We sell garden machines online and want a robotic lawn mower with its own charging dock.
Most buyers never see it before the parcel arrives, and bulky returns are what we most want to avoid.

1. We expect to sell 20,000 sets a year, each a mower and a dock.
2. It keeps a lawn of up to 1,000 m² cut, working up to 10 hours a day. The edge is marked by our loop wire, 2.3 mm across its insulation, which the dock must feed.
3. It works on slopes of up to 20 degrees.
4. The owner sets the cutting height by hand, at least from 25 to 55 mm. The adjuster withstands a 2 N m twist.
5. It mows for 40 minutes on a charge from a 21.6 V battery, at 43 W on average. It then recharges unattended within 50 minutes. Our mains adapter gives 28 V DC at 2.5 A.
6. Mower and dock stay outdoors all season, in sun and rain, protected to IP44.
7. It notices an obstacle on any side, and being lifted. The blades stop within 2 s of a lift or of pressing a stop control on top. EN 50636-2-107 applies.
8. Mower and dock travel as one parcel. Together, unpacked, they fit within 900 x 650 x 320 mm and weigh no more than 15 kg.
9. One person can carry the mower in one hand; the grip takes a pull of 115 N.
10. It survives normal parcel handling. A scuffed or cracked outer panel can be replaced singly by our service desk.
11. Owners change the blades from below with one ordinary tool.
12. Our support staff can read faults remotely, so that fewer machines come back.

# The design

**What the lawn and the slope ask**

I allow 11.5 kg for the mower and 2.1 kg for the dock.

- Area: a 220 mm cut at 0.53 m/s sweeps 0.22 x 0.53 x 3,600 = 420 m²/h. Charging may take 50 of every 90 minutes, so 10 hours give about 1,870 m², nearly twice the lawn.
- Slope: 11.5 x 9.81 x sin 20° = 39 N. With 10 % rolling resistance it is 49 N, or 2.6 N m at each of two 208 mm wheels.
- Energy: 43 W for 40 minutes is 29 Wh. A 1.9 Ah pack holds 41 Wh, which leaves a reserve for the way home.

**A loose shell over a sealed chassis**

The drive axle lies 464 mm behind the nose, so a turn on the spot swings the nose sideways. The mower must feel its flanks as well as its front.

| Choice | Taken | Rejected, and why |
|---|---|---|
| Obstacle sensing | Whole shell floats 10 mm each way | Switches behind a moving nose miss side contact |
| Steering | Two driven rear wheels, two casters | Steered front wheels need a steering drive and a wider turning circle |
| Reduction | Three spur stages, 55.8:1 | A worm at about 50 % efficiency gives 0.080 x 55.8 x 0.5 = 2.2 N m, below the 2.6 needed |
| Cutting | Disc with three swinging blades | A rigid 220 x 40 x 2 mm bar carries about 22 J; one swinging blade about 1 J |
| Height | Only the cutter moves | Raising the chassis moves several times the mass and both drives |
| Charging | Sprung contacts | An inductive link at 80 % loses over 10 W, partly inside a closed chassis |

The shell rests on three sliders with upright rods. Each rod sits in a cross slide with springs and flat stops. A centring spring has about 0.95 N/mm; two per direction at three holders make 5.7 N/mm. Magnets on the moving parts work Hall sensors through the chassis wall, so no lead crosses it there. The shell can also rise 10 mm, which signals a lift.

**Drive units that slide in as cartridges**

Each motor's 25 W at 3,000 rpm is 0.080 N m; on 21.6 V it turns at 2,700 rpm. Through 55.8:1 at 83 % that is 3.7 N m at 48 rpm. I size the gears for 4 N m, with a 7.4 N m peak.

The tread's middle overhangs the outer of two 6001 bearings by 32.5 mm, and their centres are 12 mm apart. If the rear wheels carried the whole weight, that bearing would see 56 x 44.5 / 12 = 210 N. Its static rating is about 2.4 kN.

The last gear pair is hardened steel. The first gear is moulded for quiet running. At peak its 12-tooth pinion carries 100 N on 6.7 mm of face, about 60 MPa, which makes it the drive's weakest tooth. Whether warm, damp polyamide bears a season of such turns has to be worked out before release.

**Blades that hide above their disc**

A 56 W motor drives the disc directly. At 2,700 rpm its 0.18 N m is 51 W, and the blade tips run at 31 m/s. The flat of the 180 mm disc lies 10 mm below the blades, which reach 20 mm past its edge. Its underside is 11.5 mm below them and the tips of the blades' screws 10.1 mm, so a bump meets the disc first. With the flat at 6 mm the tips would stand 2.6 mm proud, and a worn nut could let a blade fly. Each blade's screw has a square neck held by the disc, so one 8 mm spanner undoes the nut. The pocket round the nut is open at the disc's edge and reaches 14 mm inward, where the spanner's head needs about 10. A slot in the guard above lets the screw lift out.

The disc is aluminium, for a quick stop. In steel it would have 1.3 of the 1.5 g m² that turn, and stop in an estimated 1.8 s. Aluminium brings the whole to 0.64 g m², and the stop to 1.8 x 0.64 / 1.5 = 0.8 s.

The motor hangs in a carrier on two 8 mm rods. A 24 mm screw with 5 mm lead moves it from 20 to 60 mm in eight turns. The lead angle's tangent is 5 / (π x 21.5) = 0.074, below the usual friction of acetal on polyamide, so the thread holds itself. An O-ring adds drag. A rubber bellows closes the opening round the carrier.

**Keeping rain out of what moves**

The battery, the mower's boards and the wheel motors sit between two chassis halves; the cutter's motor sits in a carrier that is sealed below and open to the same room above. The foam cord in the rim is squeezed from 3.4 to 2.2 mm, or 35 %. Ten bolts and the handle's two close it. Screws that pierce the wall inside the seal have O-rings, and a membrane vent lets the air breathe.

**Finding the dock**

Two coils in the nose follow the loop wire, which runs under the dock's middle. Curved walls guide the nose, then two ribs under it centre the dock's tongue to 1.4 mm each way. Bronze springs grip its two strips with about 3 N each, an estimate to be tested.

**Materials and processes at 20,000 sets**

This volume carries moulds and press tools for nearly everything. Mouldings therefore have draft and even walls, and pressed gears have straight flanks.

| Pieces | Material | Process |
|---|---|---|
| Shell, bumper, nose panel, grille, guard, main dock mouldings | PP | injection moulded |
| White covers, hood, hatch, stop button, knob | ASA, for sun | injection moulded |
| Chassis halves, drive wheels | PP-GF30 | injection moulded |
| Gear cases, carrier and cap, dock tongue | PA6-GF30 | injection moulded |
| Sliders, height screw | acetal | injection moulded |
| Tyres | TPE | moulded over the wheels |
| Bellows | EPDM | pressed |
| Motor pinion, second and output gears | sintered steel | pressed; output gear hardened |
| Second pinion | 16MnCr5 | turned, hobbed, hardened |
| Axles | stainless 303 | turned, milled |
| Disc | aluminium EN AW-5754, anodised | stamped |
| Blades | stainless 420 | stamped, hardened, ground |
| Handle | 23MnB4 | bent, hardened, plated |

Motors, bearings, seals, battery, radio unit, display, stop switch and lamp are bought.

**Leads, assembly and service**

Each motor has one eight-core lead to the main board. One ten-core lead joins the lid, with enough slack to be plugged in before the lid closes. Forked ribs keep leads clear of the moving carrier. The radio lies high under plastic and passes on faults.

The vent and the casters' swivel bearings go into the lower chassis first, then drives, cutter, boards and battery. The lid closes, disc and wheels follow, and the shell drops over its rods. Hatch and hood come last and cover the three clips that hold it. With these and the stop switch's plug undone, the shell lifts off and its panels unscrew from below. The nose panel needs a neighbour taken off first. The hood pulls off by hand.

**Check against the brief**

| Need | Verdict |
|---|---|
| 1 Volume | Processes suit it; suppliers' capacity to be confirmed |
| 2 Lawn | About 1,870 m² a day by calculation; turns and overlap to be tested. The dock's board feeds the loop wire through two push terminals |
| 3 Slope | Torque met, 3.7 against 2.6 N m; grip on wet grass to be tested |
| 4 Height, 2 N m | Range met, 20 to 60 mm. Twist to be tested: at the lower stop it puts roughly 800 N on the lid |
| 5 Run, charge | 40 minutes met at 43 W by a new pack, with 29 of its 41 Wh. At up to seven charges a day it wears fast; its life must be worked out from the cells' data, and a bigger pack fitted if that is too short. 1.33 Ah at 2 A takes 40 minutes; the taper near full charge is to be tested, as is the wait when the pack is above the charger's limit of 45 °C |
| 6 IP44 | To be tested. Sun is still open: the outer PP needs a UV-stabilised grade, which the model doesn't name yet |
| 7 Sensing, stop, standard | Missed: a slow lift by the handle may go unnoticed, and one failed part may leave the disc coasting. Shell gives way on every side and upward. Sensing, the disc's stop (estimated at 0.8 s) and the standard are to be tested |
| 8 Parcel | Size met, 800 x 570 x 284 mm; mass budget 13.6 kg, to be weighed |
| 9 Grip | Wire met: 115 x 167 / 4 on 5 mm gives 390 MPa, against about 950 MPa strength. The bolts' hold in the plastic and carrying in one hand are to be tested |
| 10 Handling, panels | Met for covers, hood, hatch, nose panel, bumper and grille. Missed for the main shell, as all of these must move to the new one. Question to the buyer: would a dearer spare shell with its panels already fitted do? Parcel drops to be tested |
| 11 Blades | Met, one 8 mm spanner |
| 12 Remote faults | Radio fitted; service to be tested |

**What I accept, and what must change**

- At full speed the mower carries 1.6 J, and the shell's springs absorb only 0.3 J. A hard bump reaches the stops, whose endurance is still to be shown by test.
- Braking is electrical only. Whether one failed part can leave the disc coasting has to be worked out.
- Lifting by the handle doesn't move the shell, so the gyro must detect it. A slow lift may escape it, so the handle needs a little sprung travel and a sensor that stops the blades; its two bolts must still close the chassis.
- At the 20 mm setting the disc's underside passes 8.5 mm above the ground, and may scrape on bumps. When the mower backs out of the dock, its rear wheels reach the lawn while the casters are still on the plate. The disc then passes 8.5 + 14 x 128 / 359 = 13.5 mm up, and may brush the plate's 14 mm studs. From the 25 mm setting it clears them. So either the lower stop must rise to 25 mm, or the studs in the disc's path must go.
- Fingers have 24 mm behind the handle, which is tight with gloves, and 11.5 kg hang on bare 5 mm wire. One-handed carrying has to be tried; a thicker grip would need the handle further back.
- Changing the battery means removing the shell and opening the chassis, a job for service.
- In the carton, pulp blocks between tyres and shell and a pad under the lid keep the shell from floating. The owner takes the blocks out before the first run.

**Before these blades may run on a lawn**

The model that follows has a handle without a sensor, and its brake isn't yet checked against one failed part. Both hold up its release. So do the first gear's strength, the battery's life, the grade of the outer PP and the disc's clearance over the dock's studs. The spare shell waits for the buyer's answer.

design.py (build123d, millimetres) builds the pieces and their assembly, and ends with product, the parts list, where each made piece names the folder of its shop programs. Its other words: bodies: what moves as one, the first standing still; joins: how the copies of a body hold; joints: a tree, each at 0 in the pose drawn; after: joints that move first; holds_by: the pair that keeps a setting, or hand, or load; lifts_off: kept on by its weight, or free to be pulled out; stops: copies that meet at the end of a range; loops: pins that close a linkage; couples: gears, screws, belts and cables; followers: pushed along until they touch; springs: their two ends; cables: drawn only; order: each copy with the way it comes from, and how far; show: about six seconds of the product at work; comes_out: pulls right out; along: threaded on before the wire is fixed; slings: cloth or cord fast to two bodies; bends: pressed aside as the other moves; in_place: wound, tied or threaded where it sits; yearly: how many are made in a year; spec: the ratings, loads, sizes and flows of such a product; drives: what moves each axis; tools: tool points with their payload. Part 1 of 4:

FILE: design.py
"""Robotic lawn mower in its charging dock. The mower's x runs from the nose backward, its z up from the wheels' contact."""

import math
from functools import cache

from build123d import *


# ---- Axes
AXLE_X, WHEEL_R, TRACK = 464, 104, 410
SWIVEL_X, SWIVEL_Y, TRAIL, CASTER_R = 132, 150, 27, 52
DISC_X, PIVOT_R, CUT_R = 265, 80, 110
CUT_LOW, CUT_SET, CUT_HIGH = 20, 50, 60
BLADE_ANGLES = (48, 168, 288)
BUMP, LIFT, STOP_TRAVEL = 10, 10, 4
HINGE_X, HINGE_Y, HINGE_Z, HATCH_OPEN = 246, 80, 227, 92  # it opens 12 degrees past its balance
MOTOR_RPM = 2700  # on 21.6 V

# ---- Screws for plastics: diameter -> pilot, clearance hole, boss
SCREWS = {2.9: (2.3, 3.3, 6.4), 3.5: (2.8, 3.9, 7.4), 4.2: (3.3, 4.6, 8.6), 5: (4, 5.5, 10.4)}

GRIP = 0.045  # what a moulded seat is smaller in radius than the steel pressed into it; shoulders and clips hold each of these both ways
TOLERANCE_RING = 0.5  # a corrugated ring round each bearing takes up its moulded seat's scatter

# ---- Skin: control points (x, y, z) of one side. A row runs from the hem's crease up toward the crown; rows go from nose to tail.
CROWN = (425, 0, 270)
SKIN = [
    [(1, 0, 73), (4, 0, 99), (6, 0, 120), (9, 0, 138), (16, 0, 152), (41, 0, 167), (92, 0, 192), (170, 0, 224), (267, 0, 249), (361, 0, 270)],
    [(6, 77, 73), (9, 73, 99), (11, 70, 121), (13, 68, 139), (21, 66, 154), (46, 63, 168), (97, 58, 193), (174, 52, 224), (271, 40, 249), (363, 23, 270)],
    [(24, 148, 73), (25, 142, 101), (26, 136, 123), (27, 132, 141), (36, 128, 156), (63, 121, 171), (114, 113, 195), (189, 100, 226), (282, 78, 250), (369, 44, 270)],
    [(58, 205, 74), (56, 198, 103), (54, 191, 126), (55, 185, 144), (64, 178, 157), (92, 169, 172), (142, 158, 196), (213, 141, 228), (299, 109, 251), (377, 62, 270)],
    [(105, 243, 75), (99, 236, 105), (95, 230, 128), (95, 224, 146), (105, 214, 159), (132, 203, 174), (179, 189, 198), (244, 169, 228), (319, 132, 252), (386, 75, 270)],
    [(163, 259, 76), (152, 255, 106), (145, 250, 130), (145, 244, 147), (156, 234, 161), (181, 222, 177), (223, 207, 200), (279, 184, 229), (341, 145, 253), (395, 83, 270)],
    [(226, 261, 77), (211, 258, 108), (203, 254, 132), (202, 248, 149), (212, 240, 165), (234, 229, 182), (269, 214, 205), (314, 190, 232), (363, 149, 255), (404, 85, 270)],
    [(283, 262, 78), (268, 259, 112), (259, 254, 137), (258, 248, 156), (266, 241, 172), (284, 230, 190), (313, 214, 212), (348, 190, 238), (384, 148, 258), (412, 84, 270)],
    [(328, 262, 79), (316, 258, 117), (309, 253, 146), (308, 246, 167), (315, 238, 184), (330, 228, 201), (352, 212, 221), (377, 186, 243), (402, 144, 260), (419, 81, 270)],
    [(355, 264, 79), (350, 259, 124), (347, 252, 158), (348, 244, 181), (356, 236, 197), (368, 226, 211), (385, 210, 229), (402, 183, 247), (416, 139, 261), (425, 77, 270)],
    [(374, 275, 79), (375, 271, 133), (378, 260, 171), (382, 251, 197), (390, 240, 211), (401, 228, 221), (412, 210, 234), (422, 181, 249), (428, 136, 262), (429, 75, 270)],
    [(402, 276, 80), (405, 275, 142), (411, 268, 181), (417, 256, 205), (423, 245, 221), (431, 233, 229), (436, 212, 236), (438, 181, 249), (437, 136, 262), (432, 75, 270)],
    [(444, 274, 81), (446, 271, 145), (450, 271, 185), (455, 259, 206), (459, 248, 222), (461, 237, 231), (459, 216, 236), (453, 183, 248), (445, 137, 261), (435, 75, 270)],
    [(495, 274, 81), (493, 271, 143), (493, 271, 181), (495, 259, 202), (495, 249, 218), (490, 238, 228), (480, 218, 235), (467, 185, 247), (452, 139, 261), (438, 77, 270)],
    [(542, 275, 82), (539, 273, 137), (536, 263, 173), (534, 254, 196), (529, 245, 211), (518, 234, 222), (502, 215, 233), (482, 184, 246), (461, 139, 260), (441, 77, 270)],
    [(581, 259, 83), (579, 257, 130), (575, 247, 166), (570, 240, 191), (559, 232, 205), (543, 220, 217), (522, 203, 231), (497, 176, 246), (470, 134, 260), (446, 75, 270)],
    [(615, 230, 83), (612, 228, 127), (606, 222, 162), (598, 215, 188), (585, 207, 206), (566, 197, 219), (541, 182, 233), (512, 158, 247), (481, 121, 261), (451, 69, 270)],
    [(637, 187, 84), (633, 184, 125), (626, 181, 160), (615, 176, 187), (602, 170, 208), (583, 162, 224), (558, 150, 237), (527, 131, 251), (492, 101, 263), (457, 58, 270)],
    [(650, 131, 84), (646, 129, 126), (638, 127, 161), (626, 124, 188), (612, 120, 210), (594, 115, 227), (569, 107, 241), (538, 93, 254), (502, 72, 264), (463, 41, 270)],
    [(655, 67, 84), (650, 66, 126), (642, 65, 161), (630, 64, 189), (616, 62, 210), (599, 59, 228), (575, 55, 242), (545, 48, 255), (508, 37, 264), (468, 21, 270)],
    [(655, 0, 84), (651, 0, 126), (642, 0, 161), (631, 0, 188), (617, 0, 210), (600, 0, 228), (577, 0, 243), (547, 0, 255), (511, 0, 264), (469, 0, 270)],
]
CREASE_Z, CREASE_RISE, HEM_TUCK = 73, 0.017, 2.5
ARCH_X, ARCH_Y, ARCH_YAW, ARCH_LEAN = 365, 267.5, 0.02, 0.05  # the flat face of a wheel arch
SKIRT = [(-20, 57), (460, 58), (540, 62), (680, 62)]
SHELL_WALL, COVER_WALL, SEAT_DEPTH, LEDGE_DEPTH, LEDGE_LAP, SEAM_GAP = 3.5, 2.8, 3.2, 6.2, 2.4, 0.6
NOSE_SEAM, NOSE_LINE, HATCH_SEAM, HATCH_GAP = 93, 77, 228, 2
CENTRE = [(23, 0), (24, 35), (34, 66), (60, 84), (100, 95), (165, 106), (265, 120), (330, 128), (400, 135), (500, 136), (550, 135), (568, 134), (569, 118), (570, 60), (570, 0)]
WING = [(45, 118, 159), (47, 134, 157), (58, 160, 155), (73, 182, 155), (102, 209, 157), (139, 226, 160), (172, 234, 162), (210, 238, 166), (250, 241, 169), (308, 244, 175), (345, 247, 179),
        (370, 245, 196), (400, 234, 218), (433, 229, 229), (468, 230, 232), (503, 231, 226), (532, 240, 211), (555, 245, 193), (572, 241, 180), (590, 225, 180), (606, 203, 180), (619, 172, 180),
        (625, 152, 180), (628, 139, 178), (614, 140, 202), (570, 143, 234), (500, 145, 252), (400, 144, 252), (330, 139, 242), (265, 133, 232), (200, 127, 218), (140, 122, 200), (90, 118, 180), (60, 116, 166)]
SEAM_LEAN = (520, 146, 115)  # behind this x and outside this y the seam's wall leans out, by 45 degrees over this distance
WING_SCREWS = [(137, 210, 150), (300, 229, 171), (400, 158, 227), (595, 177, 185)]  # x, y and the z of the seat
WING_SOCKETS, WING_PIN = [(242, 222, 12, 12), (279, 209, 24, 14), (246, 164, 10, 10)], (588, 158, 190)
WELL = [(101, 84, 12), (265, 110, 400), (400, 125, 300), (560, 125, 12)]  # the tray under hood and hatch
DECK_LOW, DECK, DECK_STEP = 166, 206, (178, 196)
HOOD_PEGS = [(118, 28, DECK_LOW), (210, 45, DECK)]
LAMP_X, LAMP_SIZE = 147, (34, 5)
SIDE_TAB_X, SIDE_TAB_Y, SIDE_TAB_Z, SIDE_RIBS, SIDE_RIB_Y = 214, 232, (59, 62), (410, 434), 251
BUMPER_PROUD, BUMPER_LIP, BUMPER_BEVEL = 3.4, 7, 4.2
CHIN_Y, CHIN_DEPTH, CHIN_TOP, CHIN_POCKET = 138, 10, [(-20, 60.8), (60, 58.8)], (19.5, 115, 7, 11)  # the lip under the mouth; a pocket's x, y and size
BUMPER_RIBS = range(80, 108, 9)  # where the slanting ribs beside the mouth begin
BUMPER_EDGE = [(-30, 115), (122, 126, 22), (170, 47)]
MOUTH = [(74, 78, 10), (112, 130)]  # half of the charging opening, as y and z
NOSE_SCREWS, SHELL_SCREWS = [(47, 152, 122), (80, 196, 124)], [(103, 217, 126)]
STOP_X, STOP_LENGTH, STOP_WIDTH, STOP_POST_Y, POST_D = 595, 46, 160, 52, 10
STOP_TOP = [(565, 234), (590, 242, 4), (606, 241, 4), (624, 216)]
HOUSING_END, HOUSING_Y, HOUSING_TOP = 630, 92, [(560, 238), (640, 216)]
GRILLE_X, GRILLE_Y, GRILLE_Z, GRILLE_CELLS, GRILLE_CHEEK = (617, 649), 63, (63, 81), (3, 11), 96
GRILLE_SCREW = (613, 104, 172)
HINGE_FOOT, HINGE_SCREW_Y, HINGE_PEG_Y, HINGE_HEEL = 215, 65, 55, (-17, -1)
HINGE_BAY = [(224, 115), (235, 118), (252, 119)]  # where the hatch's front edge dips
HATCH_FOOT, CATCH_Z, CATCH_MAGNET, HATCH_GRIP = (545, 100), DECK + 3.49, (8, 3), (548, 22)  # each foot's magnet lands on a screw's head
STAY_AT, STAY_Z, STAY = (400, 95), 250, (1, 15)
DECK_DRAINS = [(112, 0, DECK_LOW), (STOP_X, 26, DECK)]
KNOB_R, KNOB_TOP = 20, 229

# ---- Chassis
WALL, SPLIT, FLANGE, FLANGE_OUT = 3, 136, 4.4, 6
COVE, ROOT = WALL / 2, WALL / 4  # the radii of inside corners: between walls, and at the roots of bosses and ribs
RIM = [(42, 114, 12), (220, 119, 30), (268, 149, 30), (416, 150, 8), (416, 179, 9), (512, 179, 9), (512, 150, 8), (571, 148, 20), (571, 64, 9), (581, 52, 12)]
FLOOR, KEEL_Z, BAY_Z, BOX_Z, SADDLE_Z, CHEEK_Z = 117, 84, 80, 70, 100, 104
KEEL = [(82, 56, 7), (165, 56, 30), (275, 97, 60), (382, 97, 12), (408, 64, 20), (430, 52, 10)]
KEEL_RAMP = [(102, CHEEK_Z), (144, KEEL_Z)]
BAY = [(494, 47, 8), (518, 59, 20), (546, 91, 20), (569, 92, 7), (569, 60, 7), (578, 50, 8)]
BOX_Y, BOX_HALF, BOX_RAMP, BOX_STEP, SADDLE_Y, TUNNEL_R = 62, 47, (366, 550), (152, 1.5), 75, 27
KEEL_HOLE, KEEL_STUD, NOSE_GUSSETS, BOLT_FRAME = (335, 85), (368, 0), range(62, 103, 10), (20, 24)
VENT_D, VENT_T, VENT_Z = 9, 0.3, KEEL_Z + WALL + 5  # the sealed chassis breathes through a membrane on a boss over the keel's hole
CHEEK = (46, 92, 35, 59)
PICKUP_X, PICKUP_Y, PICKUP_D, PICKUP_Z = 59, 90, 26, 98
BOLTS, FRONT_BOLT, HANDLE_BOLT = [(211, 132), (302, 161), (406, 166), (522, 166)], (98, 86), (586, 78)
BOLT_SEAT = (8.6, 1.2)  # for an O-ring 5 x 1.5
SEAL_W, SEAL_H, GROOVE_W, GROOVE_H = 3, 3.4, 4.2, 2.2
LID_FRONT, LID_SHOULDER, LID_TAIL, LID_TOP, LID_STEP, SPINE_Y, SPINE_END = 142, 166, 182, 200, 192, 76, 504
LID_BEAM_X = 17.3  # the two beams that take the height screw's thrust
LID_RIBS = [(215, 117), (280, 147), (330, 147.5), (380, 148), (530, 147.5)]  # x, and the y of the wall
NOSE_RIB_X, NOSE_RIB_Z = 52, 129  # the rib across the lid's flat nose
NOSE_RIB = [(44, SPLIT), (46, SPLIT), (50, NOSE_RIB_Z), (77, NOSE_RIB_Z), (82, 124), (140, 124), (180, LID_FRONT - 2)]  # the edge of a rib through each front bolt's boss
PANEL_X, PANEL_SIZE, PANEL_TOP = 440, (104, 128), 230
DISPLAY_X, DISPLAY_SIZE, WINDOW_T, WINDOW_LAP = -20, (36, 68), 1, 3
WINDOW_Z, GASKET_T, GASKET_ROOM = PANEL_TOP - WALL - 0.7, 2, 1.3
KEYMAT = (5, 41, -44, 44, 6)
KEY_REST = 5.25  # just over the switches under the keys
KEYS = [(14, -36), (14, -12), (14, 12), (14, 36), (32, -24), (32, 0), (32, 24)]
HOLDERS = [(135, -60, LID_FRONT), (135, 60, LID_FRONT), (540, 0, LID_TAIL)]
SLIDER, CARRIAGE, SLIDE_PLAY, SPRING_ROOM = (18.1, 20, 11.7), (23, 68, 13.9), 0.5, 22  # along x, y and z
NECK_D, NECK_TOP, ROD_D, SEAT_Z, GUIDE_T, GUIDE_SCREWS = 12, 21, 8, 48, 1.5, [(-28, -20), (28, 20)]
POCKET = (CARRIAGE[0] + 2 * SPRING_ROOM, CARRIAGE[1] + SLIDE_PLAY, CARRIAGE[2] + 0.3)
POCKET_DRAIN_Y, POCKET_DRAIN_W = 20, 4
LIFT_SENSOR, SENSOR_SCREW = (322, 0), 13
HATCH_SENSOR, HATCH_MAGNET, HATCH_MAGNET_Z = (424, -45), (12, 3), PANEL_TOP + 3
LAMP_TOWER, LAMP_D = (18, 190), 8  # the tower's diameter and top
POINTER_AT, POINTER, POINTER_LOW, SCALE_Y = (40, -27), (4, 80), LID_TOP + 3, (-45, -35)  # from the cutter's axis; its tip at the lowest cut
LEAD_D, LEAD_Y, LEAD_Z = 4, 90, 158  # the lid's leads lie in slots of its ribs
RADIO_X, RADIO_SIZE, RADIO_SCREW_Y = 364, (44, 90, 20), 52
STOP_GROMMET = (548, 66)
BATTERY_X, BATTERY_SIZE, STRAP_Y, STRAP_Z = 540, (57, 72, 40), 50, 100  # six 18650 cells
CONTACT_AT, CONTACT_T, CONTACT_H = (PICKUP_X + 3, 47), 0.8, 6
CONTACT_Z, TERMINAL_T, STUD_NUT = CHEEK_Z - 1.3, 0.6, (4, 7, 3.2)  # the stud is a screw with a full thread, which its patch seals
CONTACT_SEAL_Z, CONTACT_SEAT = CHEEK_Z - 0.5 + STUD_NUT[2], (7.8, 1.1)  # an O-ring 4 x 1.5 lies on the lower nut, which two flats of its seat keep from turning
HOOK, CONTACT_PEG_X = 2.5, 52  # two pegs hold the spring's leg, so that it can't turn on its screw
FUNNEL, FUNNEL_T = [(43.5, 36.2), (64.5, 15.2), (83, 15.2)], 2.4  # two ribs over the springs steer the nose onto the dock's tongue, to 1.4 each way
FORK_Y, FORK_Z = 80, (121, SPLIT)  # the slots that keep the leads clear of the carrier
HANDLE_D, HANDLE_END = 5, 614

# ---- Boards: centre x, y, underside z; length, width; screw x, y
BOARD_T = 1.6
MAIN_BOARD = ((355, 0, 101), (72, 150), (30, 68))
FRONT_BOARD = ((CONTACT_AT[0], 0, 125), (26, 200), (0, CONTACT_AT[1]))
PANEL_BOARD = ((PANEL_X, 0, 219), (88, 110), (38, 49))
SENSOR_BOARD = (16, 36)
DOCK_BOARD = ((-87, 0, 104), (40, 76), (0, 32))

# ---- Drive unit: z runs outward along the axle from the chassis' pad, y is up
PAD_LEAN = Rot(1, 0, 0)  # the pad has the wall's draft, and the gear case's face is cut to suit
PAD_Y, PAD_T, CASE_DEPTH, CASE_WALL, CASE_R, NOSE_D, NOSE_END = 174.5, 3.8, 51, 2.5, 27.8, 35, 12
CENTRES, BACKLASH, SHIFT = 28, 0.12, 0.3
STAGES = [(1, 10, 46), (1, 12, 44), (1, 13, 43)]  # module, pinion, wheel, from the motor outward
RATIO = math.prod(wheel / pinion for _, pinion, wheel in STAGES)
LAY = [(s * CENTRES / 2, CENTRES * math.sin(math.pi / 3)) for s in (-1, 1)]
LAY_LENGTHS, LAY_BORE = (24, 40), 4.05  # the gears run on hardened pins, in 8 g of lithium grease for life
LAY_D, AXLE_D, AXLE_FLATS, AXLE_ENDS, AXLE_COLLAR, AXLE_GROOVE = 4, 12, 9.6, (-33.5, 40), (15, 2, 4), (9, -31.45, -30.3)
GEAR_FLAT, WHEEL_FLAT, AXLE_TAP = -18, 15, 14
AXLE_BEARINGS, SEAT_6001, LIP_SEAL_Z = (-18, -6), 14 + TOLERANCE_RING - GRIP, 4.5  # two 6001 bearings and a DIN 3760 seal 12 x 30 x 7; the groove takes a DIN 6799 clip 9
CASE_SCREWS, COVER_SCREWS = [(-26, 8), (26, 8)], [(-33.6, -3.3), (33.6, -3.3), (0, 54.2)]
DRIVE_MOTOR, DRIVE_SHAFT, DRIVE_PCD = (42, 58), 4, 28

# ---- Wheels
TYRE_W, TYRE_R, RIM_R, FACE_R, STUDS, SPOKES = 32, 99, 94, 82, 24, 12
WEB_Z, WHEEL_HUB_HEX, WHEEL_HUB_D, WHEEL_HUB_FLOOR, WHEEL_SCREW_HOLE = -10.5, 19, 27, 3, 6.4
CASTER_W, STEM_D, STEM_BEND, STEM_SIDE, STEM_BRIDGE, STEM_TOP = 44, 8, 12, 31, 110, 165
SWIVEL_BEARINGS, CASTER_BEARING, SEAT_608 = (133, 152), 6, 11 + TOLERANCE_RING - GRIP  # the seats of 608 bearings

# ---- Cutter: z runs up from the blades' underside
DISC_R, DISC_T, DISC_DROP, CONE, LOBE_AT, LOBE = 90, 1.5, 10, (20, 46, 3.5), 99, (33, 43)  # the flat lies lower than the blades' screws
BLADE_W, BLADE_T, BLADE_TAIL, SHOULDER_D, SHOULDER_H, BLADE_NECK = 18, 0.6, 8, 8.5, 1.2, (5, 1.3)
GUARD_R, GUARD_Z, GUARD_SLOT = 96, 15, 15
CARRIER_Z, CARRIER_TOP, CARRIER_D, CAP_TOP, CAP_SCREW = 19, 103, 60, 134, 38
CUTTER_MOTOR, CUTTER_SHAFT, CUTTER_PCD = (52, 50), 8, 34
GUIDE_Y, GUIDE_D, GUIDE_FLOAT, THREAD_D, THREAD_LEAD, JOURNAL_D, SCREW_END = 57, 8, 1.2, 24, 5, 16, 137
OPENING_D, CUFF_D, BELLOWS_D, BELLOWS_T, TIE_W = 66, 71, 88, 1.6, 4.8

# ---- Dock, with z from the floor
DOCK_Z, PLATE_Z, PLATE_EDGE, PLATE_WALL = 14, 11, 6, 3.4
PLATE = [(5, 110, 150), (70, 262, 40), (96, 280, 30), (174, 285, 200), (630, 285, 95), (672, 80, 400)]
PLATE_RIBS, PLATE_RIB_X = (50, 84, 118, SWIVEL_Y, 184, 216), (110, 315)
STUD_PITCH, STUD_ROWS, STUD_LANES = 14.5, (-8, 14), (52, 282)
PEG_HOLES = [(620, 142), (264, 0), (325, 0), (90, 200)]
GUARD_WALL = [(-58, 65), (-50, 108), (-24, 160), (10, 206), (44, 252), (66, 277), (100, 285), (170, 285)]
GUARD_WALL_T, GUARD_WALL_BLEND, GUARD_WALL_SIDE = 21, 3.8, [(-80, 124), (90, 124, 4), (98, 10.5, 52), (165, 8)]
DRAIN_AT = (66, 238)
GUARD_WALL_ARCH = [(-90, 58), (34, 58, 36), (46, -5)]
TOWER_X, TOWER_STEP, TOWER_Y, TOWER_LOW, TOWER_TOP = (-123, -2), -59, 62, 98, 127
TOWER_SCREW, CAP_POST, HEAD_SCREWS = (-44, 36, 24), (-82, 48, 128), [(-48, 22), (-20, 22)]
HEAD_FOOT, HEAD_GUSSETS, GUSSET_TOP = [(-26, 13, 3), (-54, 13, 1), (-54, 43, 1), (-10, 43)], (15.5, 28.5, 41), 186
TOWER_FOOT, TOWER_PEG = (-127, -84, 86), (-104, 77)
CAP_X, DOCK_CAP = -115, [(-130, 127), (-62, 170, 300), (40, 227)]
HEAD_SEAM, HEAD_Y, HEAD_BEAD = -11, 86, (6, 0.7)
HEAD_LUGS = [(70, 60, 200), (130, 60, 230)]  # under the head, each on a cross rib
HEAD_TOP = [(-60, 175), (70, 233, 500), (190, 268)]
HEAD_EDGE = [(-7, 127), (4, 158, 60), (90, 218, 400), (150, 242, 60), (180, 246)]
TONGUE_X, TONGUE_Y, TONGUE_Z, TONGUE_SCREWS = (-46, 78), 12, (106, 124), (-37, -17)
STRIP_X, STRIP_T, STRIP_TOP, STRIP_DROP, STRIP_BEND, STRIP_HOLE = (-1, 71), 0.6, 10, 15, 2.4, (28, 6.4, 3.2)
NICHE_X, NICHE_Y, NICHE_LEAN = -114, 32, 1  # the recess in the tower's back
SOCKET_AT, LOOP_TERMINAL, LEAD_HOLE = (0, 66, 10), (19, 45, 8), (-102, 50, 10)  # y, z and diameter in the niche; x, y and diameter in the deck
WIRE_WAY = 24  # the width of the boundary wire's way under the plate


# ---- Shapes that many pieces use
def tan(degrees):
    return math.tan(math.radians(degrees))


def polar(radius, degrees):
    return radius * math.cos(math.radians(degrees)), radius * math.sin(math.radians(degrees))


def both(half):
    """A whole outline from its half on the +y side."""
    return [*half, *((x, -y, *rest) for x, y, *rest in reversed(half) if y)]


def pairs(*points):
    """Each point, and its twin on the other side."""
    return [(x, side * y, *rest) for x, y, *rest in points for side in ((-1, 1) if y else (1,))]


def oblong(x0, x1, y0, y1, radius=0):
    return [(x0, y0, radius), (x1, y0, radius), (x1, y1, radius), (x0, y1, radius)]


def centred(length, width, radius=0, x=0, y=0):
    return oblong(x - length / 2, x + length / 2, y - width / 2, y + width / 2, radius)


def corners(points, z, inset):
    """Each corner (x, y, radius) moved inward by inset: its place, the ways in and out, and its new radius."""
    spots = [Vector(p[0], p[1], z) for p in points]
    hand = math.copysign(1, sum(a.cross(b).Z for a, b in zip(spots, spots[1:] + spots[:1])))
    for k, (spot, point) in enumerate(zip(spots, points)):
        come, go = (spot - spots[k - 1]).normalized(), (spots[(k + 1) % len(spots)] - spot).normalized()
        radius = point[2] if len(point) > 2 else 0
        if radius:
            radius = max(radius - inset * math.copysign(1, come.cross(go).Z * hand), 0.3)
        yield spot + Vector(0, 0, hand).cross(come + go) * (inset / (1 + come.dot(go))), come, go, radius


def contour(points, z=0, inset=0):
    """A closed outline of straight lines and rounded corners."""
    turns = []
    for spot, come, go, radius in corners(points, z, inset):
        half = math.acos(max(-1, min(1, come.dot(go)))) / 2
        reach = radius * math.tan(half)
        middle = spot + (go - come).normalized() * radius * (1 / math.cos(half) - 1) if reach > 1e-6 else None
        turns.append((spot - come * reach, middle, spot + go * reach))
    edges = []
    for (start, middle, end), after in zip(turns, turns[1:] + turns[:1]):
        if middle is not None:
            edges.append(Edge.make_three_point_arc(start, middle, end))
        if (after[0] - end).length > 1e-6:
            edges.append(Edge.make_line(end, after[0]))
    return Wire(edges)


def prism(points, z0, z1, inset=0):
    return Solid.extrude(Face(contour(points, z0, inset)), (0, 0, z1 - z0))


def drafted(points, z0, z1, draft=1.0, inset=0):
    """The outline at z0, narrowing by its draft toward z1."""
    return Solid.make_loft([contour(points, z0, inset), contour(points, z1, inset + abs(z1 - z0) * tan(draft))], ruled=True)


def curve(points, z, inset=0, pieces=6):
    """The smooth closed outline that these control points span, as a few edges."""
    spots = [c[0] for c in corners(points, z, inset)]
    cuts = [round(k * len(spots) / pieces) for k in range(pieces + 1)]
    edges = []
    for a, b in zip(cuts, cuts[1:]):
        p = [spots[k % len(spots)] for k in range(a - 1, b + 2)]
        poles = [(p[0] + p[1] * 4 + p[2]) / 6, (p[1] * 2 + p[2]) / 3, *p[2:-2], (p[-2] * 2 + p[-3]) / 3, (p[-1] + p[-2] * 4 + p[-3]) / 6]
        edges.append(Edge.make_bspline(poles, [a] * 3 + list(range(a, b + 1)) + [b] * 3, 3))
    return edges


def ruled(below, above):
    """The solid between two flat outlines, edge to edge."""
    return Solid(Shell([Face(Wire(below)), Face(Wire(above)), *(Face.make_surface_from_curves(a, b) for a, b in zip(below, above))])).fix()


def flowing(points, inset=0):
    return Solid.extrude(Face(Wire(curve(points, 130, inset))), (0, 0, 160))


def across(points, y0=-300, y1=300, inset=0):
    """A side outline (x, z, radius), drawn out from y0 to y1."""
    return prism(points, -y1, -y0, inset).rotate(Axis.X, 90)


def along(points, x0, x1, inset=0):
    """A front outline (y, z, radius), drawn out from x0 to x1."""
    return Plane.YZ.location * prism(points, x0, x1, inset)


def under(line, inset=0, y0=-300, y1=300):
    """All that lies below a line in the side view."""
    return across([*line, (line[-1][0] + 1, -90), (line[0][0] - 1, -90)], y0, y1, inset)


def turned(points):
    """A section (r, z, radius) revolved about z."""
    return Solid.revolve(Face(contour(points)).rotate(Axis.X, 90), 360, Axis.Z)


def peg(x, y, z0, z1, d, draft=0.0):
    """A round of diameter d at z1, growing by its draft toward z0."""
    plane, height = Plane((x, y, z1), z_dir=(0, 0, z0 - z1)), abs(z1 - z0)
    return Solid.make_cone(d / 2, d / 2 + height * tan(draft), height, plane) if draft else Solid.make_cylinder(d / 2, height, plane)


def ring(bore, outside, z0, z1):
    return turned(oblong(bore / 2, outside / 2, z0, z1))


def boss(x, y, root, face, screw):
    return peg(x, y, root, face, SCREWS[screw][2], 0.7)


def pilot(x, y, face, end, screw):
    """The cored hole of a boss, drafted, with a lead-in at its face."""
    r, way = SCREWS[screw][0] / 2 + 0.05, math.copysign(1, end - face)
    return Pos(x, y) * turned([(0, face - way), (r + 0.4, face - way), (r + 0.4, face), (r, face + way * 0.6), (r - abs(end - face) * tan(0.65), end), (0, end)])


def clear(x, y, z0, z1, screw):
    return peg(x, y, z0, z1, SCREWS[screw][1])


def flatted(d, flats, z0, z1, sides=2, draft=0.0):
    """A round with one or two flats: flats is the size across them, at z1."""
    band = oblong(-d, d, *((-flats / 2, flats / 2) if sides == 2 else (-d, flats - d / 2)))
    return peg(0, 0, z0, z1, d, draft) & (drafted(band, z1, z0, -draft) if draft else prism(band, z0 - 1, z1 + 1))


def web(a, b, z0, z1, t=1.8):
    """A rib from a to b, t thick at its edge z1 and drafted toward its root z0."""
    way = Vector(b[0] - a[0], b[1] - a[1])
    return Pos((a[0] + b[0]) / 2, (a[1] + b[1]) / 2) * Rot(0, 0, math.degrees(math.atan2(way.Y, way.X))) * drafted(centred(way.length, t), z1, z0, -0.6)


def hexagon(flats):
    return [polar(flats / math.sqrt(3), 60 * k) for k in range(6)]


def softened(solid, radius, way):
    """With the edges of its faces that look up (way 1) or down (way -1) rounded."""
    edges = [edge for face in solid.faces() if face.normal_at().Z * way > 0.3 for edge in face.edges()]
    return solid.fillet(radius, [edge for edge in edges if edges.count(edge) == 1])


def coved(base, radius, *shapes):
    """The base with these shapes joined to it, each by a fillet of that radius."""
    whole = one(base.fuse(*shapes))
    return whole.fillet(radius, new_edges(base, *shapes, combined=whole))


def rooted(post, z, radius):
    """A round post with a fillet at its root, where it stands on a level wall at z; its thin foot lies in that wall."""
    box = post.bounding_box()
    x, y, middle = box.center()
    way = math.copysign(1, middle - z)
    foot = peg(x, y, z, z - way * 1.2, box.size.X + 2 * radius + 0.6)
    return coved(foot, radius, one(post & peg(x, y, z - way * 0.6, z + way * 200, 200)))


def add_coved(builder, radius, *shapes):
    """Adds bosses or ribs to a piece, and rounds their roots."""
    add(coved(one(builder.part), radius, *shapes), mode=Mode.REPLACE)


def bent(d, start, heading, toward, moves):
    """Round wire, or flat wire if d is a thickness and a width, that follows ("FEED", length), ("TURN", angle) and ("BEND", angle, radius)."""
    at, way, side, path = Vector(start), Vector(heading), Vector(toward).normalized(), []
    for word, amount, *radius in moves:
        if word == "FEED":
            path.append(Edge.make_line(at, at + way * amount))
        elif word == "TURN":
            side = side.rotate(Axis((0, 0, 0), way), amount)
        else:
            centre, axis = at + side * radius[0], Axis((0, 0, 0), way.cross(side))
            path.append(Edge.make_three_point_arc(at, *(centre + (at - centre).rotate(axis, amount * f) for f in (0.5, 1))))
            way, side = way.rotate(axis, amount), side.rotate(axis, amount)
        at = path[-1] @ 1
    section = contour(centred(*d)) if isinstance(d, tuple) else Wire.make_circle(d / 2)
    return Solid.sweep(Plane(start, x_dir=toward, z_dir=heading).location * Face(section), Wire(path))


def one(shape):
    """The largest solid of a shape, without the offcuts."""
    solids = shape.solids()
    return max(solids, key=lambda solid: solid.volume) if len(solids) > 1 else solids[0]


# ---- The skin, from which shell, bumper and covers are cut
def blend(points, t):
    """A point of the cubic B-spline that these control points span."""
    k = math.floor(t)
    f = t - k
    weights = ((1 - f) ** 3, 4 - 6 * f * f + 3 * f**3, 1 + 3 * f + 3 * f * f - 3 * f**3, f**3)
    return sum((p * (w / 6) for p, w in zip(points[k:k + 4], weights)), Vector())


@cache
def skin_row(k):
    last = len(SKIN) - 1
    row = [Vector(x, y if 0 <= k <= last else -y, z) for x, y, z in [*SKIN[min(abs(k), 2 * last - k)], CROWN]]
    return [row[0] * 2 - row[1], *row, row[-1] * 2 - row[-2]]


def skin_point(u, v):
    k = math.floor(u)
    return blend([blend(skin_row(j), v) for j in range(k - 1, k + 3)], u - k)


@cache
def skin_rings():
    """Half rings from the crease to the crown: points with their outward normals."""
    def spot(u, v):
        p = skin_point(u, v)
        return p, (skin_point(u, v + 0.01) - p).cross(skin_point(u + 0.01, v) - skin_point(u - 0.01, v)).normalized()

    return [[spot(i * (len(SKIN) - 1) / 30, k * (len(SKIN[0]) - 0.05) / 30) for i in range(31)] for k in range(31)]


def hoop(points):
    ways = [Vector(0, points[1].Y, 0), Vector(0, -points[-2].Y, 0)]
    half = Edge.make_spline([Vector(p.X, p.Y * (0 < k < len(points) - 1), p.Z) for k, p in enumerate(points)], ways, parameters=list(range(len(points))), scale=False)
    return Wire([half, half.mirror(Plane.XZ)])


def crease(x):
    return CREASE_Z + CREASE_RISE * x


def arch_cutters(depth, lean):
    """What lies beyond the flat faces of both wheel arches."""
    start = Vector(ARCH_X, ARCH_Y - depth, crease(ARCH_X))
    way = Vector(1, -ARCH_YAW, CREASE_RISE)
    face = Plane(start, x_dir=way, z_dir=Vector(0, -lean, 1).cross(way))
    cutter = face.location * prism(centred(600, 400), 0, 40)
    return [cutter, cutter.mirror(Plane.XZ)]


@cache
def skin(depth=0.0, outside=False):
    """The body so far under the surface. On an outside face the hem tucks in below the crease; an inside face goes on widening."""
    rings = [[p - n * depth for p, n in half] for half in skin_rings()]
    rings[0] = [Vector(p.X, p.Y, crease(p.X)) for p in rings[0]]
    rings[-1] = [Vector(p.X, p.Y, CROWN[2] - depth) for p in rings[-1]]
    tuck, foot = tan(HEM_TUCK if outside else -0.8), 35 - depth
    hem = [p - Vector(n.X * tuck, n.Y * tuck, 1) * (p.Z - foot) for p, (_, n) in zip(rings[0], skin_rings()[0])]
    dome = Solid.make_loft([hoop(r) for r in rings]).cut(*arch_cutters(depth, ARCH_LEAN))
    band = Solid.make_loft([hoop(hem), hoop(rings[0])], ruled=True).cut(*arch_cutters(depth, -tuck))
    return one(dome.fuse(band, glue=True))


@cache
def roof(x, y):
    """The height of the skin over a place."""
    return max(p.Z for p, _ in skin(0, True).find_intersection_points(Axis((x, y, 0), (0, 0, 1))))


def wing_room(side, inset):
    """What a side cover's seam encloses. On the steep shoulder it stands nearly square to the skin."""
    x0, y0, run = SEAM_LEAN
    levels = [[(x + max(x - x0, 0) * (level - z) / run, side * (y + max(y - y0, 0) * (level - z) / run)) for x, y, z in WING] for level in (145, 265)]
    return ruled(*(curve(points, level, inset) for points, level in zip(levels, (145, 265))))


def recesses(depth, grow):
    """The beds of the four white covers, down to that depth."""
    return [one(room.cut(skin(depth))) for room in (flowing(both(CENTRE), -grow), wing_room(-1, -grow), wing_room(1, -grow))]


def stop_outline(gap=0.0):
    return centred(STOP_LENGTH + 2 * gap, STOP_WIDTH + 2 * gap, 7 + gap, STOP_X)


def wells(grow):
    """The tray under hood and hatch, and the stop button's pocket."""
    floor = under([(80, DECK_LOW), (DECK_STEP[0], DECK_LOW, 6), (DECK_STEP[1], DECK, 6), (680, DECK)], grow)
    return [drafted(both(WELL), 280, 150, 1.5, -grow).cut(floor), drafted(both(HINGE_BAY), 232, DECK + 1 - grow, 0.5, -grow).fuse(prism(both(HINGE_BAY), 232, 260, -grow)),
            drafted(stop_outline(0.8), DECK - grow, 260, -0.6, -grow)]


def stop_housing(inset):
    return drafted(oblong(562, HOUSING_END, -HOUSING_Y, HOUSING_Y, 10), 160, 250, 2, inset) & under(HOUSING_TOP, inset)


def wing_cups(grow):
    return [peg(x, y, 262, z - grow, 11 + 2 * grow, 1.5) for x, y, z in pairs(*WING_SCREWS)]


@cache
def shell_form(share):
    """The shell's outside (share 0), its room (share 1) or a face in between."""
    wall = SHELL_WALL * share
    with BuildPart() as form:
        add(skin(wall, not share))
        add(recesses(SEAT_DEPTH + (LEDGE_DEPTH - SEAT_DEPTH) * share, LEDGE_LAP * share), mode=Mode.SUBTRACT)
        add(stop_housing(wall))
        add(wells(WALL * share), mode=Mode.SUBTRACT)
        add(wing_cups(2.5 * share), mode=Mode.SUBTRACT)
    return one(form.part)


def bumper_region(inset=0.0):
    return under(BUMPER_EDGE, inset)


def mouth(grow=0.0):
    return along([*MOUTH, *((-y, *rest) for y, *rest in reversed(MOUTH))], -20, 60, -grow)


@cache
def shell_wall():
    with BuildPart() as wall:
        add(shell_form(0))
        add(shell_form(1), mode=Mode.SUBTRACT)
        add([under(SKIRT), bumper_region(-SEAM_GAP)], mode=Mode.SUBTRACT)
    return one(wall.part)


def hanging(shapes, depth):
    """Bosses and ribs that hang from the skin, ending inside its wall."""
    return [one(shape & skin(depth)) for shape in shapes]


def hollow_boss(x, y, face, root):
    return one(boss(x, y, root, face, 4.2).cut(pilot(x, y, face, root + 1, 4.2)))


def make_side_tab():
    """Flat, so that one shape suits both sides. It is welded into the hem, as the shell's mould has no lifters"""
    x, z0, z1 = SIDE_TAB_X, *SIDE_TAB_Z
    with BuildPart() as tab:
        add(prism([(x - 14, 275), (x - 12, SIDE_TAB_Y - 8, 10), (x + 12, SIDE_TAB_Y - 8, 10), (x + 14, 275)], z0, z1) & skin(SHELL_WALL))
        add([peg(x, SIDE_TAB_Y, z0 - 1, z1 + 1, 7), peg(x - 8, SIDE_TAB_Y + 16, z0 - 1, z1 + 1, 3.5)], mode=Mode.SUBTRACT)
    return one(tab.part)


def rod_guide(x, y, z):
    """A short land with a widening bore above it, so that the shell can tilt on its rods."""
    r, land, top = ROD_D / 2 + 0.2, NECK_TOP + 5, SEAT_Z - LIFT + 1
    return Pos(x, y, z) * turned([(0, 0), (r, 0), (r, land), (r + 0.9, top), (0, top)])


def deck_windows():
    """Round the knob, the height scale, the panel and the lamp's tower, with room for the shell to float"""
    room, x, y = BUMP + 2, DISC_X + POINTER_AT[0], POINTER_AT[1]
    knob, tower = 2 * (KNOB_R + room), LAMP_TOWER[0] + 2 * room + 2
    high = [centred(knob, knob, KNOB_R, DISC_X), oblong(x - 8 - room, x + 3 + room, SCALE_Y[0] - room, y + 3 + room, 4), centred(*(side + 2 * room for side in PANEL_SIZE), 12, PANEL_X)]
    return [*(prism(outline, DECK - 5, DECK + 5) for outline in high), prism(centred(tower, tower, 12, LAMP_X), DECK_LOW - 5, DECK_LOW + 5)]


@cache
def make_shell():
    # Two open ribs in each arch, as a closed duct would need too slender a core
    ribs = [web((x, side * SIDE_RIB_Y), (x, side * 275), 215, 64, 1) for side in (-1, 1) for x in SIDE_RIBS]
    with BuildPart() as shell:
        add(shell_wall())
        split(bisect_by=Plane.YZ.offset(NOSE_SEAM + SEAM_GAP))
        add(hanging([hollow_boss(x, y, z, 175) for x, y, z in pairs(*SHELL_SCREWS)] + [peg(x, y, 240, z, 3, 0.7) for x, y, z in pairs(WING_PIN)], SEAT_DEPTH + 0.1)
            + hanging([hollow_boss(x, y, z, 230) for x, y, z in pairs(GRILLE_SCREW)] + ribs, COVER_WALL / 2))
        # Guides of the holders' rods and of the stop button, bosses of hinge, stays and catches, the lift magnet's stud and the knob's index
        add([*(peg(x, y, z + NECK_TOP + 1, z + SEAT_Z - LIFT, ROD_D + 4.4, 0.7) for x, y, z in HOLDERS),
             *(peg(x, y, DECK - 1, DECK - 18, POST_D + 5, 0.7) for x, y in pairs((STOP_X, STOP_POST_Y))),
             *(boss(x, y, DECK - 1, HINGE_FOOT, 3.5) for x, y in pairs((HINGE_X, HINGE_SCREW_Y))), *(peg(x, y, DECK - 1, HINGE_FOOT + 3, 3, 0.5) for x, y in pairs((HINGE_X, HINGE_PEG_Y))),
             *(boss(x, y, DECK - 1, DECK - 15, 4.2) for x, y in pairs(STAY_AT, HATCH_FOOT)),
             peg(*LIFT_SENSOR, DECK - 1, DECK + 7, 4), web((DISC_X, KNOB_R + BUMP + 4), (DISC_X, KNOB_R + BUMP + 12), DECK - 1, DECK + 2, 1.2)])
        add([*deck_windows(), peg(STOP_X, 0, DECK - 5, DECK + 5, 12), *(prism(centred(length, width, 2, x, y), 140, 260, -0.7) for x, y, length, width in pairs(*WING_SOCKETS)),
             *(rod_guide(*holder) for holder in HOLDERS), *(peg(x, y, z - 5, z + 1, 5) for x, y, z in pairs(*DECK_DRAINS)),
             *(pilot(x, y, DECK, DECK - 13, 4.2) for x, y in pairs(STAY_AT, HATCH_FOOT)),
             *(peg(x, y, DECK - 20, DECK + 1, POST_D + 1) for x, y in pairs((STOP_X, STOP_POST_Y))),
             *(peg(x, y, z - 5, z + 1, 11) for x, y, z in pairs(*HOOD_PEGS)),
             *(pilot(x, y, HINGE_FOOT, DECK - 2, 3.5) for x, y in pairs((HINGE_X, HINGE_SCREW_Y))),
             *(clear(x, y, z - 4, z + 1, 4.2) for x, y, z in pairs(*WING_SCREWS))], mode=Mode.SUBTRACT)
    return one(shell.part)


def make_nose_panel():
    with BuildPart() as nose:
        add(shell_wall())
        split(bisect_by=Plane.YZ.offset(NOSE_SEAM), keep=Keep.BOTTOM)
        add(prism(centred(1, 600, 0, NOSE_LINE), 110, 220).cut(skin(0.3)), mode=Mode.SUBTRACT)
        add(hanging([hollow_boss(x, y, z, 175) for x, y, z in pairs(*NOSE_SCREWS)], SEAT_DEPTH + 0.1))
    return one(nose.part)


def bumper_form(share):
    depth = (share - 1) * BUMPER_PROUD - 0.2 * share
    form = one((skin(depth, not share) & bumper_region(WALL * share)).cut(mouth(WALL * share)))
    curved = [edge for face in form.faces().filter_by(GeomType.BSPLINE) for edge in face.edges()]
    rim = [edge for edge in curved if curved.count(edge) == 1 and edge not in form.faces().sort_by(Axis.Z)[0].edges()]
    return form.chamfer(BUMPER_BEVEL * (1 - share), None, rim) if share < 1 else form


def bumper_ears(z0, z1):
    """The lip's ears under the bosses of nose panel and shell."""
    ears = []
    for x, y, z in pairs(*NOSE_SCREWS, *SHELL_SCREWS):
        way = math.degrees(math.atan2(y * 0.9, x - 230))
        ears.append(Pos(x, y) * Rot(0, 0, way) * prism([(-6, -6, 5), (24, -10), (24, 10), (-6, 6, 5)], z + z0, z + z1))
    return ears


def bumper_chin():
    """The lip along its foot, with two pockets, and the ribs beside the mouth."""
    x, y, length, width = CHIN_POCKET
    pockets = [Pos(x, side * y) * Rot(0, 0, -side * 15) * drafted(centred(length, width), 55, 63, 2) for side in (-1, 1)]
    lip = (under(CHIN_TOP, 0, -CHIN_Y, CHIN_Y) & skin(-1)).cut(skin(CHIN_DEPTH), *pockets)
    ribs = [Plane.YZ.location * web((side * y, 68), (side * (y + 28), 106), 0, 34, 1.2) for y in BUMPER_RIBS for side in (-1, 1)]
    return [one(lip), *(skin(-1) & Compound(ribs)).cut(skin(SHELL_WALL)).solids()]


def make_bumper():
    with BuildPart() as bumper:
        add(bumper_form(0))
        add([bumper_form(1), skin(BUMPER_LIP)], mode=Mode.SUBTRACT)
        add(bumper_chin())
        add(under(SKIRT), mode=Mode.SUBTRACT)
        add(hanging(bumper_ears(-4.4, -1.4), 5))
        add([peg(x, y, z - 2, z, 9) for x, y, z in pairs(*NOSE_SCREWS, *SHELL_SCREWS)])
        add([clear(x, y, z - 6, z + 1, 4.2) for x, y, z in pairs(*NOSE_SCREWS, *SHELL_SCREWS)], mode=Mode.SUBTRACT)
    return one(bumper.part)


def cover_sheet(room):
    return one((room & skin(0, True)).cut(skin(COVER_WALL)))


@cache
def make_right_cover():
    sockets = [drafted(centred(length, width, 2, x, y), roof(x, y) - 14, roof(x, y) + 12, -0.7).cut(drafted(centred(length, width, 2, x, y), roof(x, y) - 14.1, 260, 0.7, 1.2)) for x, y, length, width in WING_SOCKETS]
    with BuildPart() as cover:
        add(cover_sheet(wing_room(1, SEAM_GAP)))
        add(hanging([boss(x, y, 262, z, 4.2) for x, y, z in WING_SCREWS] + sockets, COVER_WALL / 2))
        add(hanging([pilot(x, y, z, z + 35, 4.2) for x, y, z in WING_SCREWS], COVER_WALL + 0.05), mode=Mode.SUBTRACT)
    return one(cover.part)


def make_left_cover():
    with BuildPart() as cover:
        add(mirror(make_right_cover(), Plane.XZ, mode=Mode.PRIVATE))
    return cover.part


def lamp_slot():
    return prism(centred(*LAMP_SIZE, 2, LAMP_X), 150, 260)


def make_hood():
    with BuildPart() as hood:
        add(cover_sheet(flowing(both(CENTRE), SEAM_GAP)))
        split(bisect_by=Plane.YZ.offset(HATCH_SEAM - HATCH_GAP), keep=Keep.BOTTOM)
        add(hanging([peg(x, y, 250, z - 4.5, 7, 0.5) for x, y, z in pairs(*HOOD_PEGS)], COVER_WALL / 2))
        add([lamp_slot(), *(peg(x, y, z - 5, roof(x, y) - 3.5, 3.6, 0.5) for x, y, z in pairs(*HOOD_PEGS))], mode=Mode.SUBTRACT)
    return one(hood.part)

def make_lamp_lens():
    with BuildPart() as lens:
        add(prism(centred(LAMP_SIZE[0] + 8, LAMP_SIZE[1] + 8, 4, LAMP_X), 150, 260) & skin(COVER_WALL + 0.05))
        add(drafted(centred(*LAMP_SIZE, 2, LAMP_X), 200, 230, 0.7, 0.02) & skin(0.3))
        add(skin(COVER_WALL + 1.6), mode=Mode.SUBTRACT)
    return one(lens.part)


def make_hatch():
    heel = (HINGE_X + HINGE_HEEL[0], HINGE_Z + HINGE_HEEL[1])
    lug = [(heel[0], 255), heel, (HINGE_X + 1, HINGE_Z - 6.5, 8), (HINGE_X + 34, 246), (HINGE_X + 34, 255)]
    magnet, depth = CATCH_MAGNET
    with BuildPart() as hatch:
        add(cover_sheet(flowing(both(CENTRE), SEAM_GAP)))
        # Hinge lugs, the stays' bosses, the feet that it shuts on, the post for its sensor's magnet and the notch for a finger
        add_coved(hatch, COVER_WALL / 2, *hanging([web((HATCH_SEAM, y), (HINGE_X + 40, y), 260, HINGE_Z - 8, 2.9) & across(lug) for y in (-HINGE_Y, HINGE_Y)], COVER_WALL / 2))
        split(bisect_by=Plane.YZ.offset(HATCH_SEAM))
        add_coved(hatch, ROOT, *hanging([peg(x, y, 270, CATCH_Z, magnet + 2.8, 0.5) for x, y in pairs(HATCH_FOOT)], COVER_WALL / 2))
        add(hanging([shape for x, y in pairs(STAY_AT) for shape in (boss(x, y, 275, STAY_Z, 4.2), web((x - 20, y), (x + 20, y), 275, STAY_Z + 4, 1.4))], COVER_WALL / 2))
        add(hanging([peg(*HATCH_SENSOR, 275, HATCH_MAGNET_Z, HATCH_MAGNET[0] + 2.8, 0.5)], COVER_WALL / 2))
        add(hanging([peg(*HATCH_SENSOR, HATCH_MAGNET_Z, 275, HATCH_MAGNET[0] - 1.6, 0.65)], COVER_WALL + 0.05), mode=Mode.SUBTRACT)
        add(peg(*HATCH_SENSOR, HATCH_MAGNET_Z - 1, HATCH_MAGNET_Z + HATCH_MAGNET[1], HATCH_MAGNET[0] + 0.1), mode=Mode.SUBTRACT)
        add(hanging([pilot(x, y, STAY_Z, 275, 4.2) for x, y in pairs(STAY_AT)] + [peg(x, y, CATCH_Z, 270, magnet - 1.6, 0.65) for x, y in pairs(HATCH_FOOT)], COVER_WALL + 0.05), mode=Mode.SUBTRACT)
        add([Pos(HINGE_X, 0, HINGE_Z) * Rot(90, 0, 0) * peg(0, 0, -HINGE_Y - 3, HINGE_Y + 3, 4.3), *(peg(x, y, CATCH_Z - 1, CATCH_Z + depth, magnet + 0.1) for x, y in pairs(HATCH_FOOT)),
             prism(oblong(HATCH_GRIP[0], 600, -HATCH_GRIP[1], HATCH_GRIP[1], 10), 200, 270)], mode=Mode.SUBTRACT)
    return one(hatch.part)


def make_hatch_stay():
    """It lies folded between deck and hatch, and is taut when the hatch is open"""
    (x, _), (t, _), fold, tab = STAY_AT, STAY, 6, 8
    taut = (Vector(x - HINGE_X, STAY_Z - HINGE_Z).rotate(Axis.Z, HATCH_OPEN) - Vector(x - HINGE_X, DECK - HINGE_Z)).length
    rise = STAY_Z - DECK - t - 2 * fold
    slope = 2 * math.atan(rise / (taut - math.pi * fold - 2 * tab))
    moves = [("FEED", 2 * tab + rise / math.tan(slope)), ("BEND", 180 - math.degrees(slope), fold), ("FEED", rise / math.sin(slope)), ("BEND", math.degrees(slope), fold), ("FEED", 2 * tab)]
    with BuildPart() as stay:
        add(bent(STAY, (tab, 0, t / 2), (-1, 0, 0), (0, 0, 1), moves))
        add(clear(0, 0, -1, STAY_Z - DECK + 1, 4.2), mode=Mode.SUBTRACT)
    return stay.part


def button_form(inset):
    return drafted(stop_outline(), DECK + STOP_TRAVEL - inset, 250, 2.5, inset) & under(STOP_TOP, inset)


def make_stop_button():
    posts, seat = pairs((STOP_X, STOP_POST_Y)), DECK + BUTTON_SPRING[4]
    with BuildPart() as button:
        add(button_form(0))
        add(softened(one(button_form(2.2)), 1.1, 1), mode=Mode.SUBTRACT)
        # Guide posts with the springs' seats, and the cross that presses the switch
        add_coved(button, ROOT, *(peg(x, y, 240, DECK - 23, POST_D, 0.65) for x, y in posts))
        add([web((x - a, y - b), (x + a, y + b), 240, z, 1.4) for (x, y), z, arm in [((STOP_X, 0), DECK + 14, 5), *((post, seat, 8) for post in posts)] for a, b in ((arm, 0), (0, arm))])
        add([peg(x, y, DECK - 24, 238.6, POST_D - 4.8, 0.65) for x, y in posts], mode=Mode.SUBTRACT)
    return one(button.part)


def grille_cheek():
    """A cheek's side outline: its front edge leans forward to the ear."""
    (x0, x1), (_, z1), (sx, _, sz) = GRILLE_X, GRILLE_Z, GRILLE_SCREW
    return [(x0 + 10, z1 - WALL), (x1 - 4, z1 - WALL), (x1 - 9, 130), (sx + 13, sz), (sx + 5, sz)]


def make_grille():
    (x0, x1), (z0, z1), (rows, columns), (sx, sy, sz) = GRILLE_X, GRILLE_Z, GRILLE_CELLS, GRILLE_SCREW
    dx, dy = (x1 - x0 - 2) / rows, (2 * GRILLE_Y - 2) / columns
    with BuildPart() as grille:
        add(drafted(oblong(x0, x1, -GRILLE_Y, GRILLE_Y, 2), z1, z0, 1))
        add(prism(oblong(x0 + 21, x1 - 4.5, -GRILLE_CHEEK, GRILLE_CHEEK), z1 - WALL, z1))
        add([web((600, y), (660, y), z1 - WALL, sz, 1.8) & across(grille_cheek()) for y in (-GRILLE_CHEEK, GRILLE_CHEEK)])
        add([prism(oblong(sx - 6, sx + 7, side * (sy + 6), side * GRILLE_CHEEK), sz - WALL, sz) for side in (-1, 1)])
        add([drafted(centred(dx - 1.6, dy - 1.6, 0, x0 + 1 + dx * (i + 0.5), 1 - GRILLE_Y + dy * (j + 0.5)), z0 - 1, z1 + 1, 0.7) for i in range(rows) for j in range(columns)], mode=Mode.SUBTRACT)
        add([clear(x, y, z - 4, z + 1, 4.2) for x, y, z in pairs(GRILLE_SCREW)], mode=Mode.SUBTRACT)
    return one(grille.part)


# ---- Dock
def wall_form(inset):
    """Both guide walls as solids, so far under their surface."""
    def band(z, side):
        lean, line = inset + z * tan(1.6), [(x, side * y) for x, y in GUARD_WALL]
        start, end = line[0][1] + side * lean, line[-1][0]
        faces = []
        for depth in (lean + 0.3, GUARD_WALL_T - lean):
            spots = [c[0] for c in corners([(-66, side * 40), *line, (200, line[-1][1]), (200, 0), (0, 0)], z, depth)][1:-3]
            spots[0], spots[-1] = Vector(spots[0].X, start - side * 3, z), Vector(end, spots[-1].Y, z)
            faces.append(Edge.make_bspline(spots, [0] * 3 + list(range(len(spots) - 2)) + [len(spots) - 3] * 3, 3))
        return [faces[0], Edge.make_line(faces[0] @ 1, faces[1] @ 1), faces[1], Edge.make_line(faces[1] @ 0, faces[0] @ 0)]

    def blended(wall):
        flanks = [edge for face in wall.faces().sort_by(SortBy.AREA)[-2:] for edge in face.edges()]
        tops = [face for face in wall.faces() if face.geom_type != GeomType.BSPLINE and face.normal_at().Z > 0.05]
        return wall.fillet(GUARD_WALL_BLEND, [edge for face in tops for edge in face.edges() if edge in flanks])

    walls = [one(ruled(band(-inset - 1, side), band(130, side)) & under(GUARD_WALL_SIDE, inset)) for side in (-1, 1)]
    return walls if inset else [blended(wall) for wall in walls]


def plate_form(inset):
    with BuildPart() as form:
        add(drafted(both(PLATE), -1 - inset, PLATE_Z - inset, 4, inset))
        add(Solid.make_loft([contour(both(PLATE), z - inset, step) for z, step in ((-4, -2), (PLATE_EDGE, -2), (PLATE_Z, 26))], ruled=True), mode=Mode.INTERSECT)
        add(drafted(oblong(TOWER_SCREW[0] - 12, 40, -46, 46, 8), -1 - inset, PLATE_Z - inset, 3, inset))
        add(wall_form(inset))
    return one(form.part)


def plate_studs():
    """Ribs under the casters' path, cross bars and rows of studs under the drive wheels."""
    (edge, level), (y0, y1) = (Face(contour(both(PLATE), 0, inset)) for inset in (9, 24)), STUD_LANES
    ribs = [drafted(oblong(*PLATE_RIB_X, y - 2.5, y + 2.5, 1.6), PLATE_Z - 1, DOCK_Z, 15) for _, y in pairs(*((0, y) for y in PLATE_RIBS))]
    rows = [AXLE_X + k * STUD_PITCH for k in range(*STUD_ROWS)]
    bars = [drafted(oblong(x - 2.4, x + 2.4, side * y0, side * 228, 1.6), PLATE_Z - 1, DOCK_Z, 15) for x in rows if x <= AXLE_X for side in (-1, 1)]
    spots = [(x, y) for x in rows for y in range(y0 + 4, y1, 22) if (x > AXLE_X or y > 230) and edge.is_inside((x, y)) and all(math.dist((x, y), hole) > 14 for hole in PEG_HOLES)]
    tops = [DOCK_Z - (0 if level.is_inside(spot) else 2) for spot in spots]
    return ribs + bars + [drafted(centred(2, 2, 0, x, side * y), top, top - 5.5, -16) for (x, y), top in zip(spots, tops) for side in (-1, 1)]


def plate_drains():
    """Gaps in the rim where it runs into the guide walls, and the boundary wire's way along the middle, through rim and ribs"""
    top = PLATE_EDGE - PLATE_WALL
    return [*(peg(x, y, -2, top, 36) for x, y in pairs(DRAIN_AT)), prism(oblong(-70, 690, -WIRE_WAY / 2, WIRE_WAY / 2), -2, top)]


def make_dock_plate():
    grid = [web((x, -y), (x, y), PLATE_Z - 2, 0, 1.6) for x, y in [(60, 190), *((x, 258) for x in (140, 210, 290, 355, 420, 485, 550)), (605, 220)]]
    grid += [web((45 + abs(y) / 5, y), (660 - abs(y) / 5, y), PLATE_Z - 2, 0, 1.6) for y in (-225, -170, -100, -30, 30, 100, 170, 225)]
    with BuildPart() as plate:
        add(plate_form(0))
        add(plate_form(PLATE_WALL), mode=Mode.SUBTRACT)
        add(grid + [boss(x, y, PLATE_Z - 1, z, 4.2) for x, y, z in pairs(TOWER_SCREW)])
        add([prism(oblong(-200, 800, -400, 400), -9, 0), *(under(GUARD_WALL_ARCH).cut(prism(both(PLATE), -20, PLATE_Z + 1, -0.5), prism(oblong(-70, 40, -50, 50), -20, 30)).solids())], mode=Mode.SUBTRACT)
        add([*plate_drains(), *(peg(x, y, PLATE_Z - depth, PLATE_Z + 1, d) for x, y in pairs(*PEG_HOLES) for depth, d in ((4, 9), (1, 20))),
             *(pilot(x, y, z, PLATE_Z - 4, 4.2) for x, y, z in pairs(TOWER_SCREW))], mode=Mode.SUBTRACT)
        add(plate_studs())
    return one(plate.part)


def tower_form(inset):
    (x0, x1), (sx, sy, sz), (px, py, pz) = TOWER_X, TOWER_SCREW, CAP_POST
    top = under([(-130, TOWER_LOW), (TOWER_STEP, TOWER_LOW, 4), (TOWER_STEP + 2, TOWER_TOP, 4), (10, TOWER_TOP)], inset)
    channel = drafted(oblong(TONGUE_X[0] - 1, 20, -TONGUE_Y - 1, TONGUE_Y + 1), TONGUE_Z[0] - inset, 140, -1, -inset)
    with BuildPart() as form:
        add(drafted(oblong(-90, x1, -TOWER_Y, TOWER_Y, 6), 0, 135, 1.2, inset) & top)
        add(drafted(oblong(x0, TOWER_STEP - 8, -TOWER_Y - 6, TOWER_Y + 6, 12), 0, TOWER_LOW - inset, 3.6, inset))
        add(drafted(oblong(x0 - 0.5, x0 + 20, -45, 45, 6), 0, TOWER_LOW - 6 - inset, 1.5, inset))
        add([peg(x, y, TOWER_LOW - 5, pz - inset, 15 - 1.8 * inset, 1) for x, y in pairs((px, py))])
        add([channel, drafted(oblong(-150, NICHE_X, -NICHE_Y, NICHE_Y, 3), 0, 140, -NICHE_LEAN, -inset).fuse(prism(oblong(-150, NICHE_X, -NICHE_Y, NICHE_Y, 3), -1, 0, -inset)),
             *(peg(x, y, 140, sz + WALL - inset, 10 + 1.8 * inset, 0.7) for x, y in pairs((sx, sy)))], mode=Mode.SUBTRACT)
    return one(form.part)


def board_screws(board):
    (x, y, _), _, (dx, dy) = board
    return sorted({(x + i * dx, y + j * dy) for i in (-1, 1) for j in (-1, 1)})


def tower_notches(grow):
    """The ways in its foot for the plate and for the boundary wire."""
    return [along([(-48, -1), (-47, PLATE_Z + 0.5), (47, PLATE_Z + 0.5), (48, -1)], -12, 10, -grow), along([(-12, -1), (-11, 12, 6), (11, 12, 6), (12, -1)], -135, NICHE_X + 6, -grow)]


def in_niche(y, z):
    """A place on the niche's leaning wall, with z pointing out of it."""
    return Pos(NICHE_X, y) * Rot(0, NICHE_LEAN, 0) * Pos(0, 0, z) * Rot(0, -90, 0)


def niche_holes():
    y, z, d = LOOP_TERMINAL
    return [Pos(0, y, z) * Rot(0, 90, 0) * peg(0, 0, -170, NICHE_X + 6, d + 0.1) for y, z, d in (SOCKET_AT, (-y, z, d), (y, z, d))]
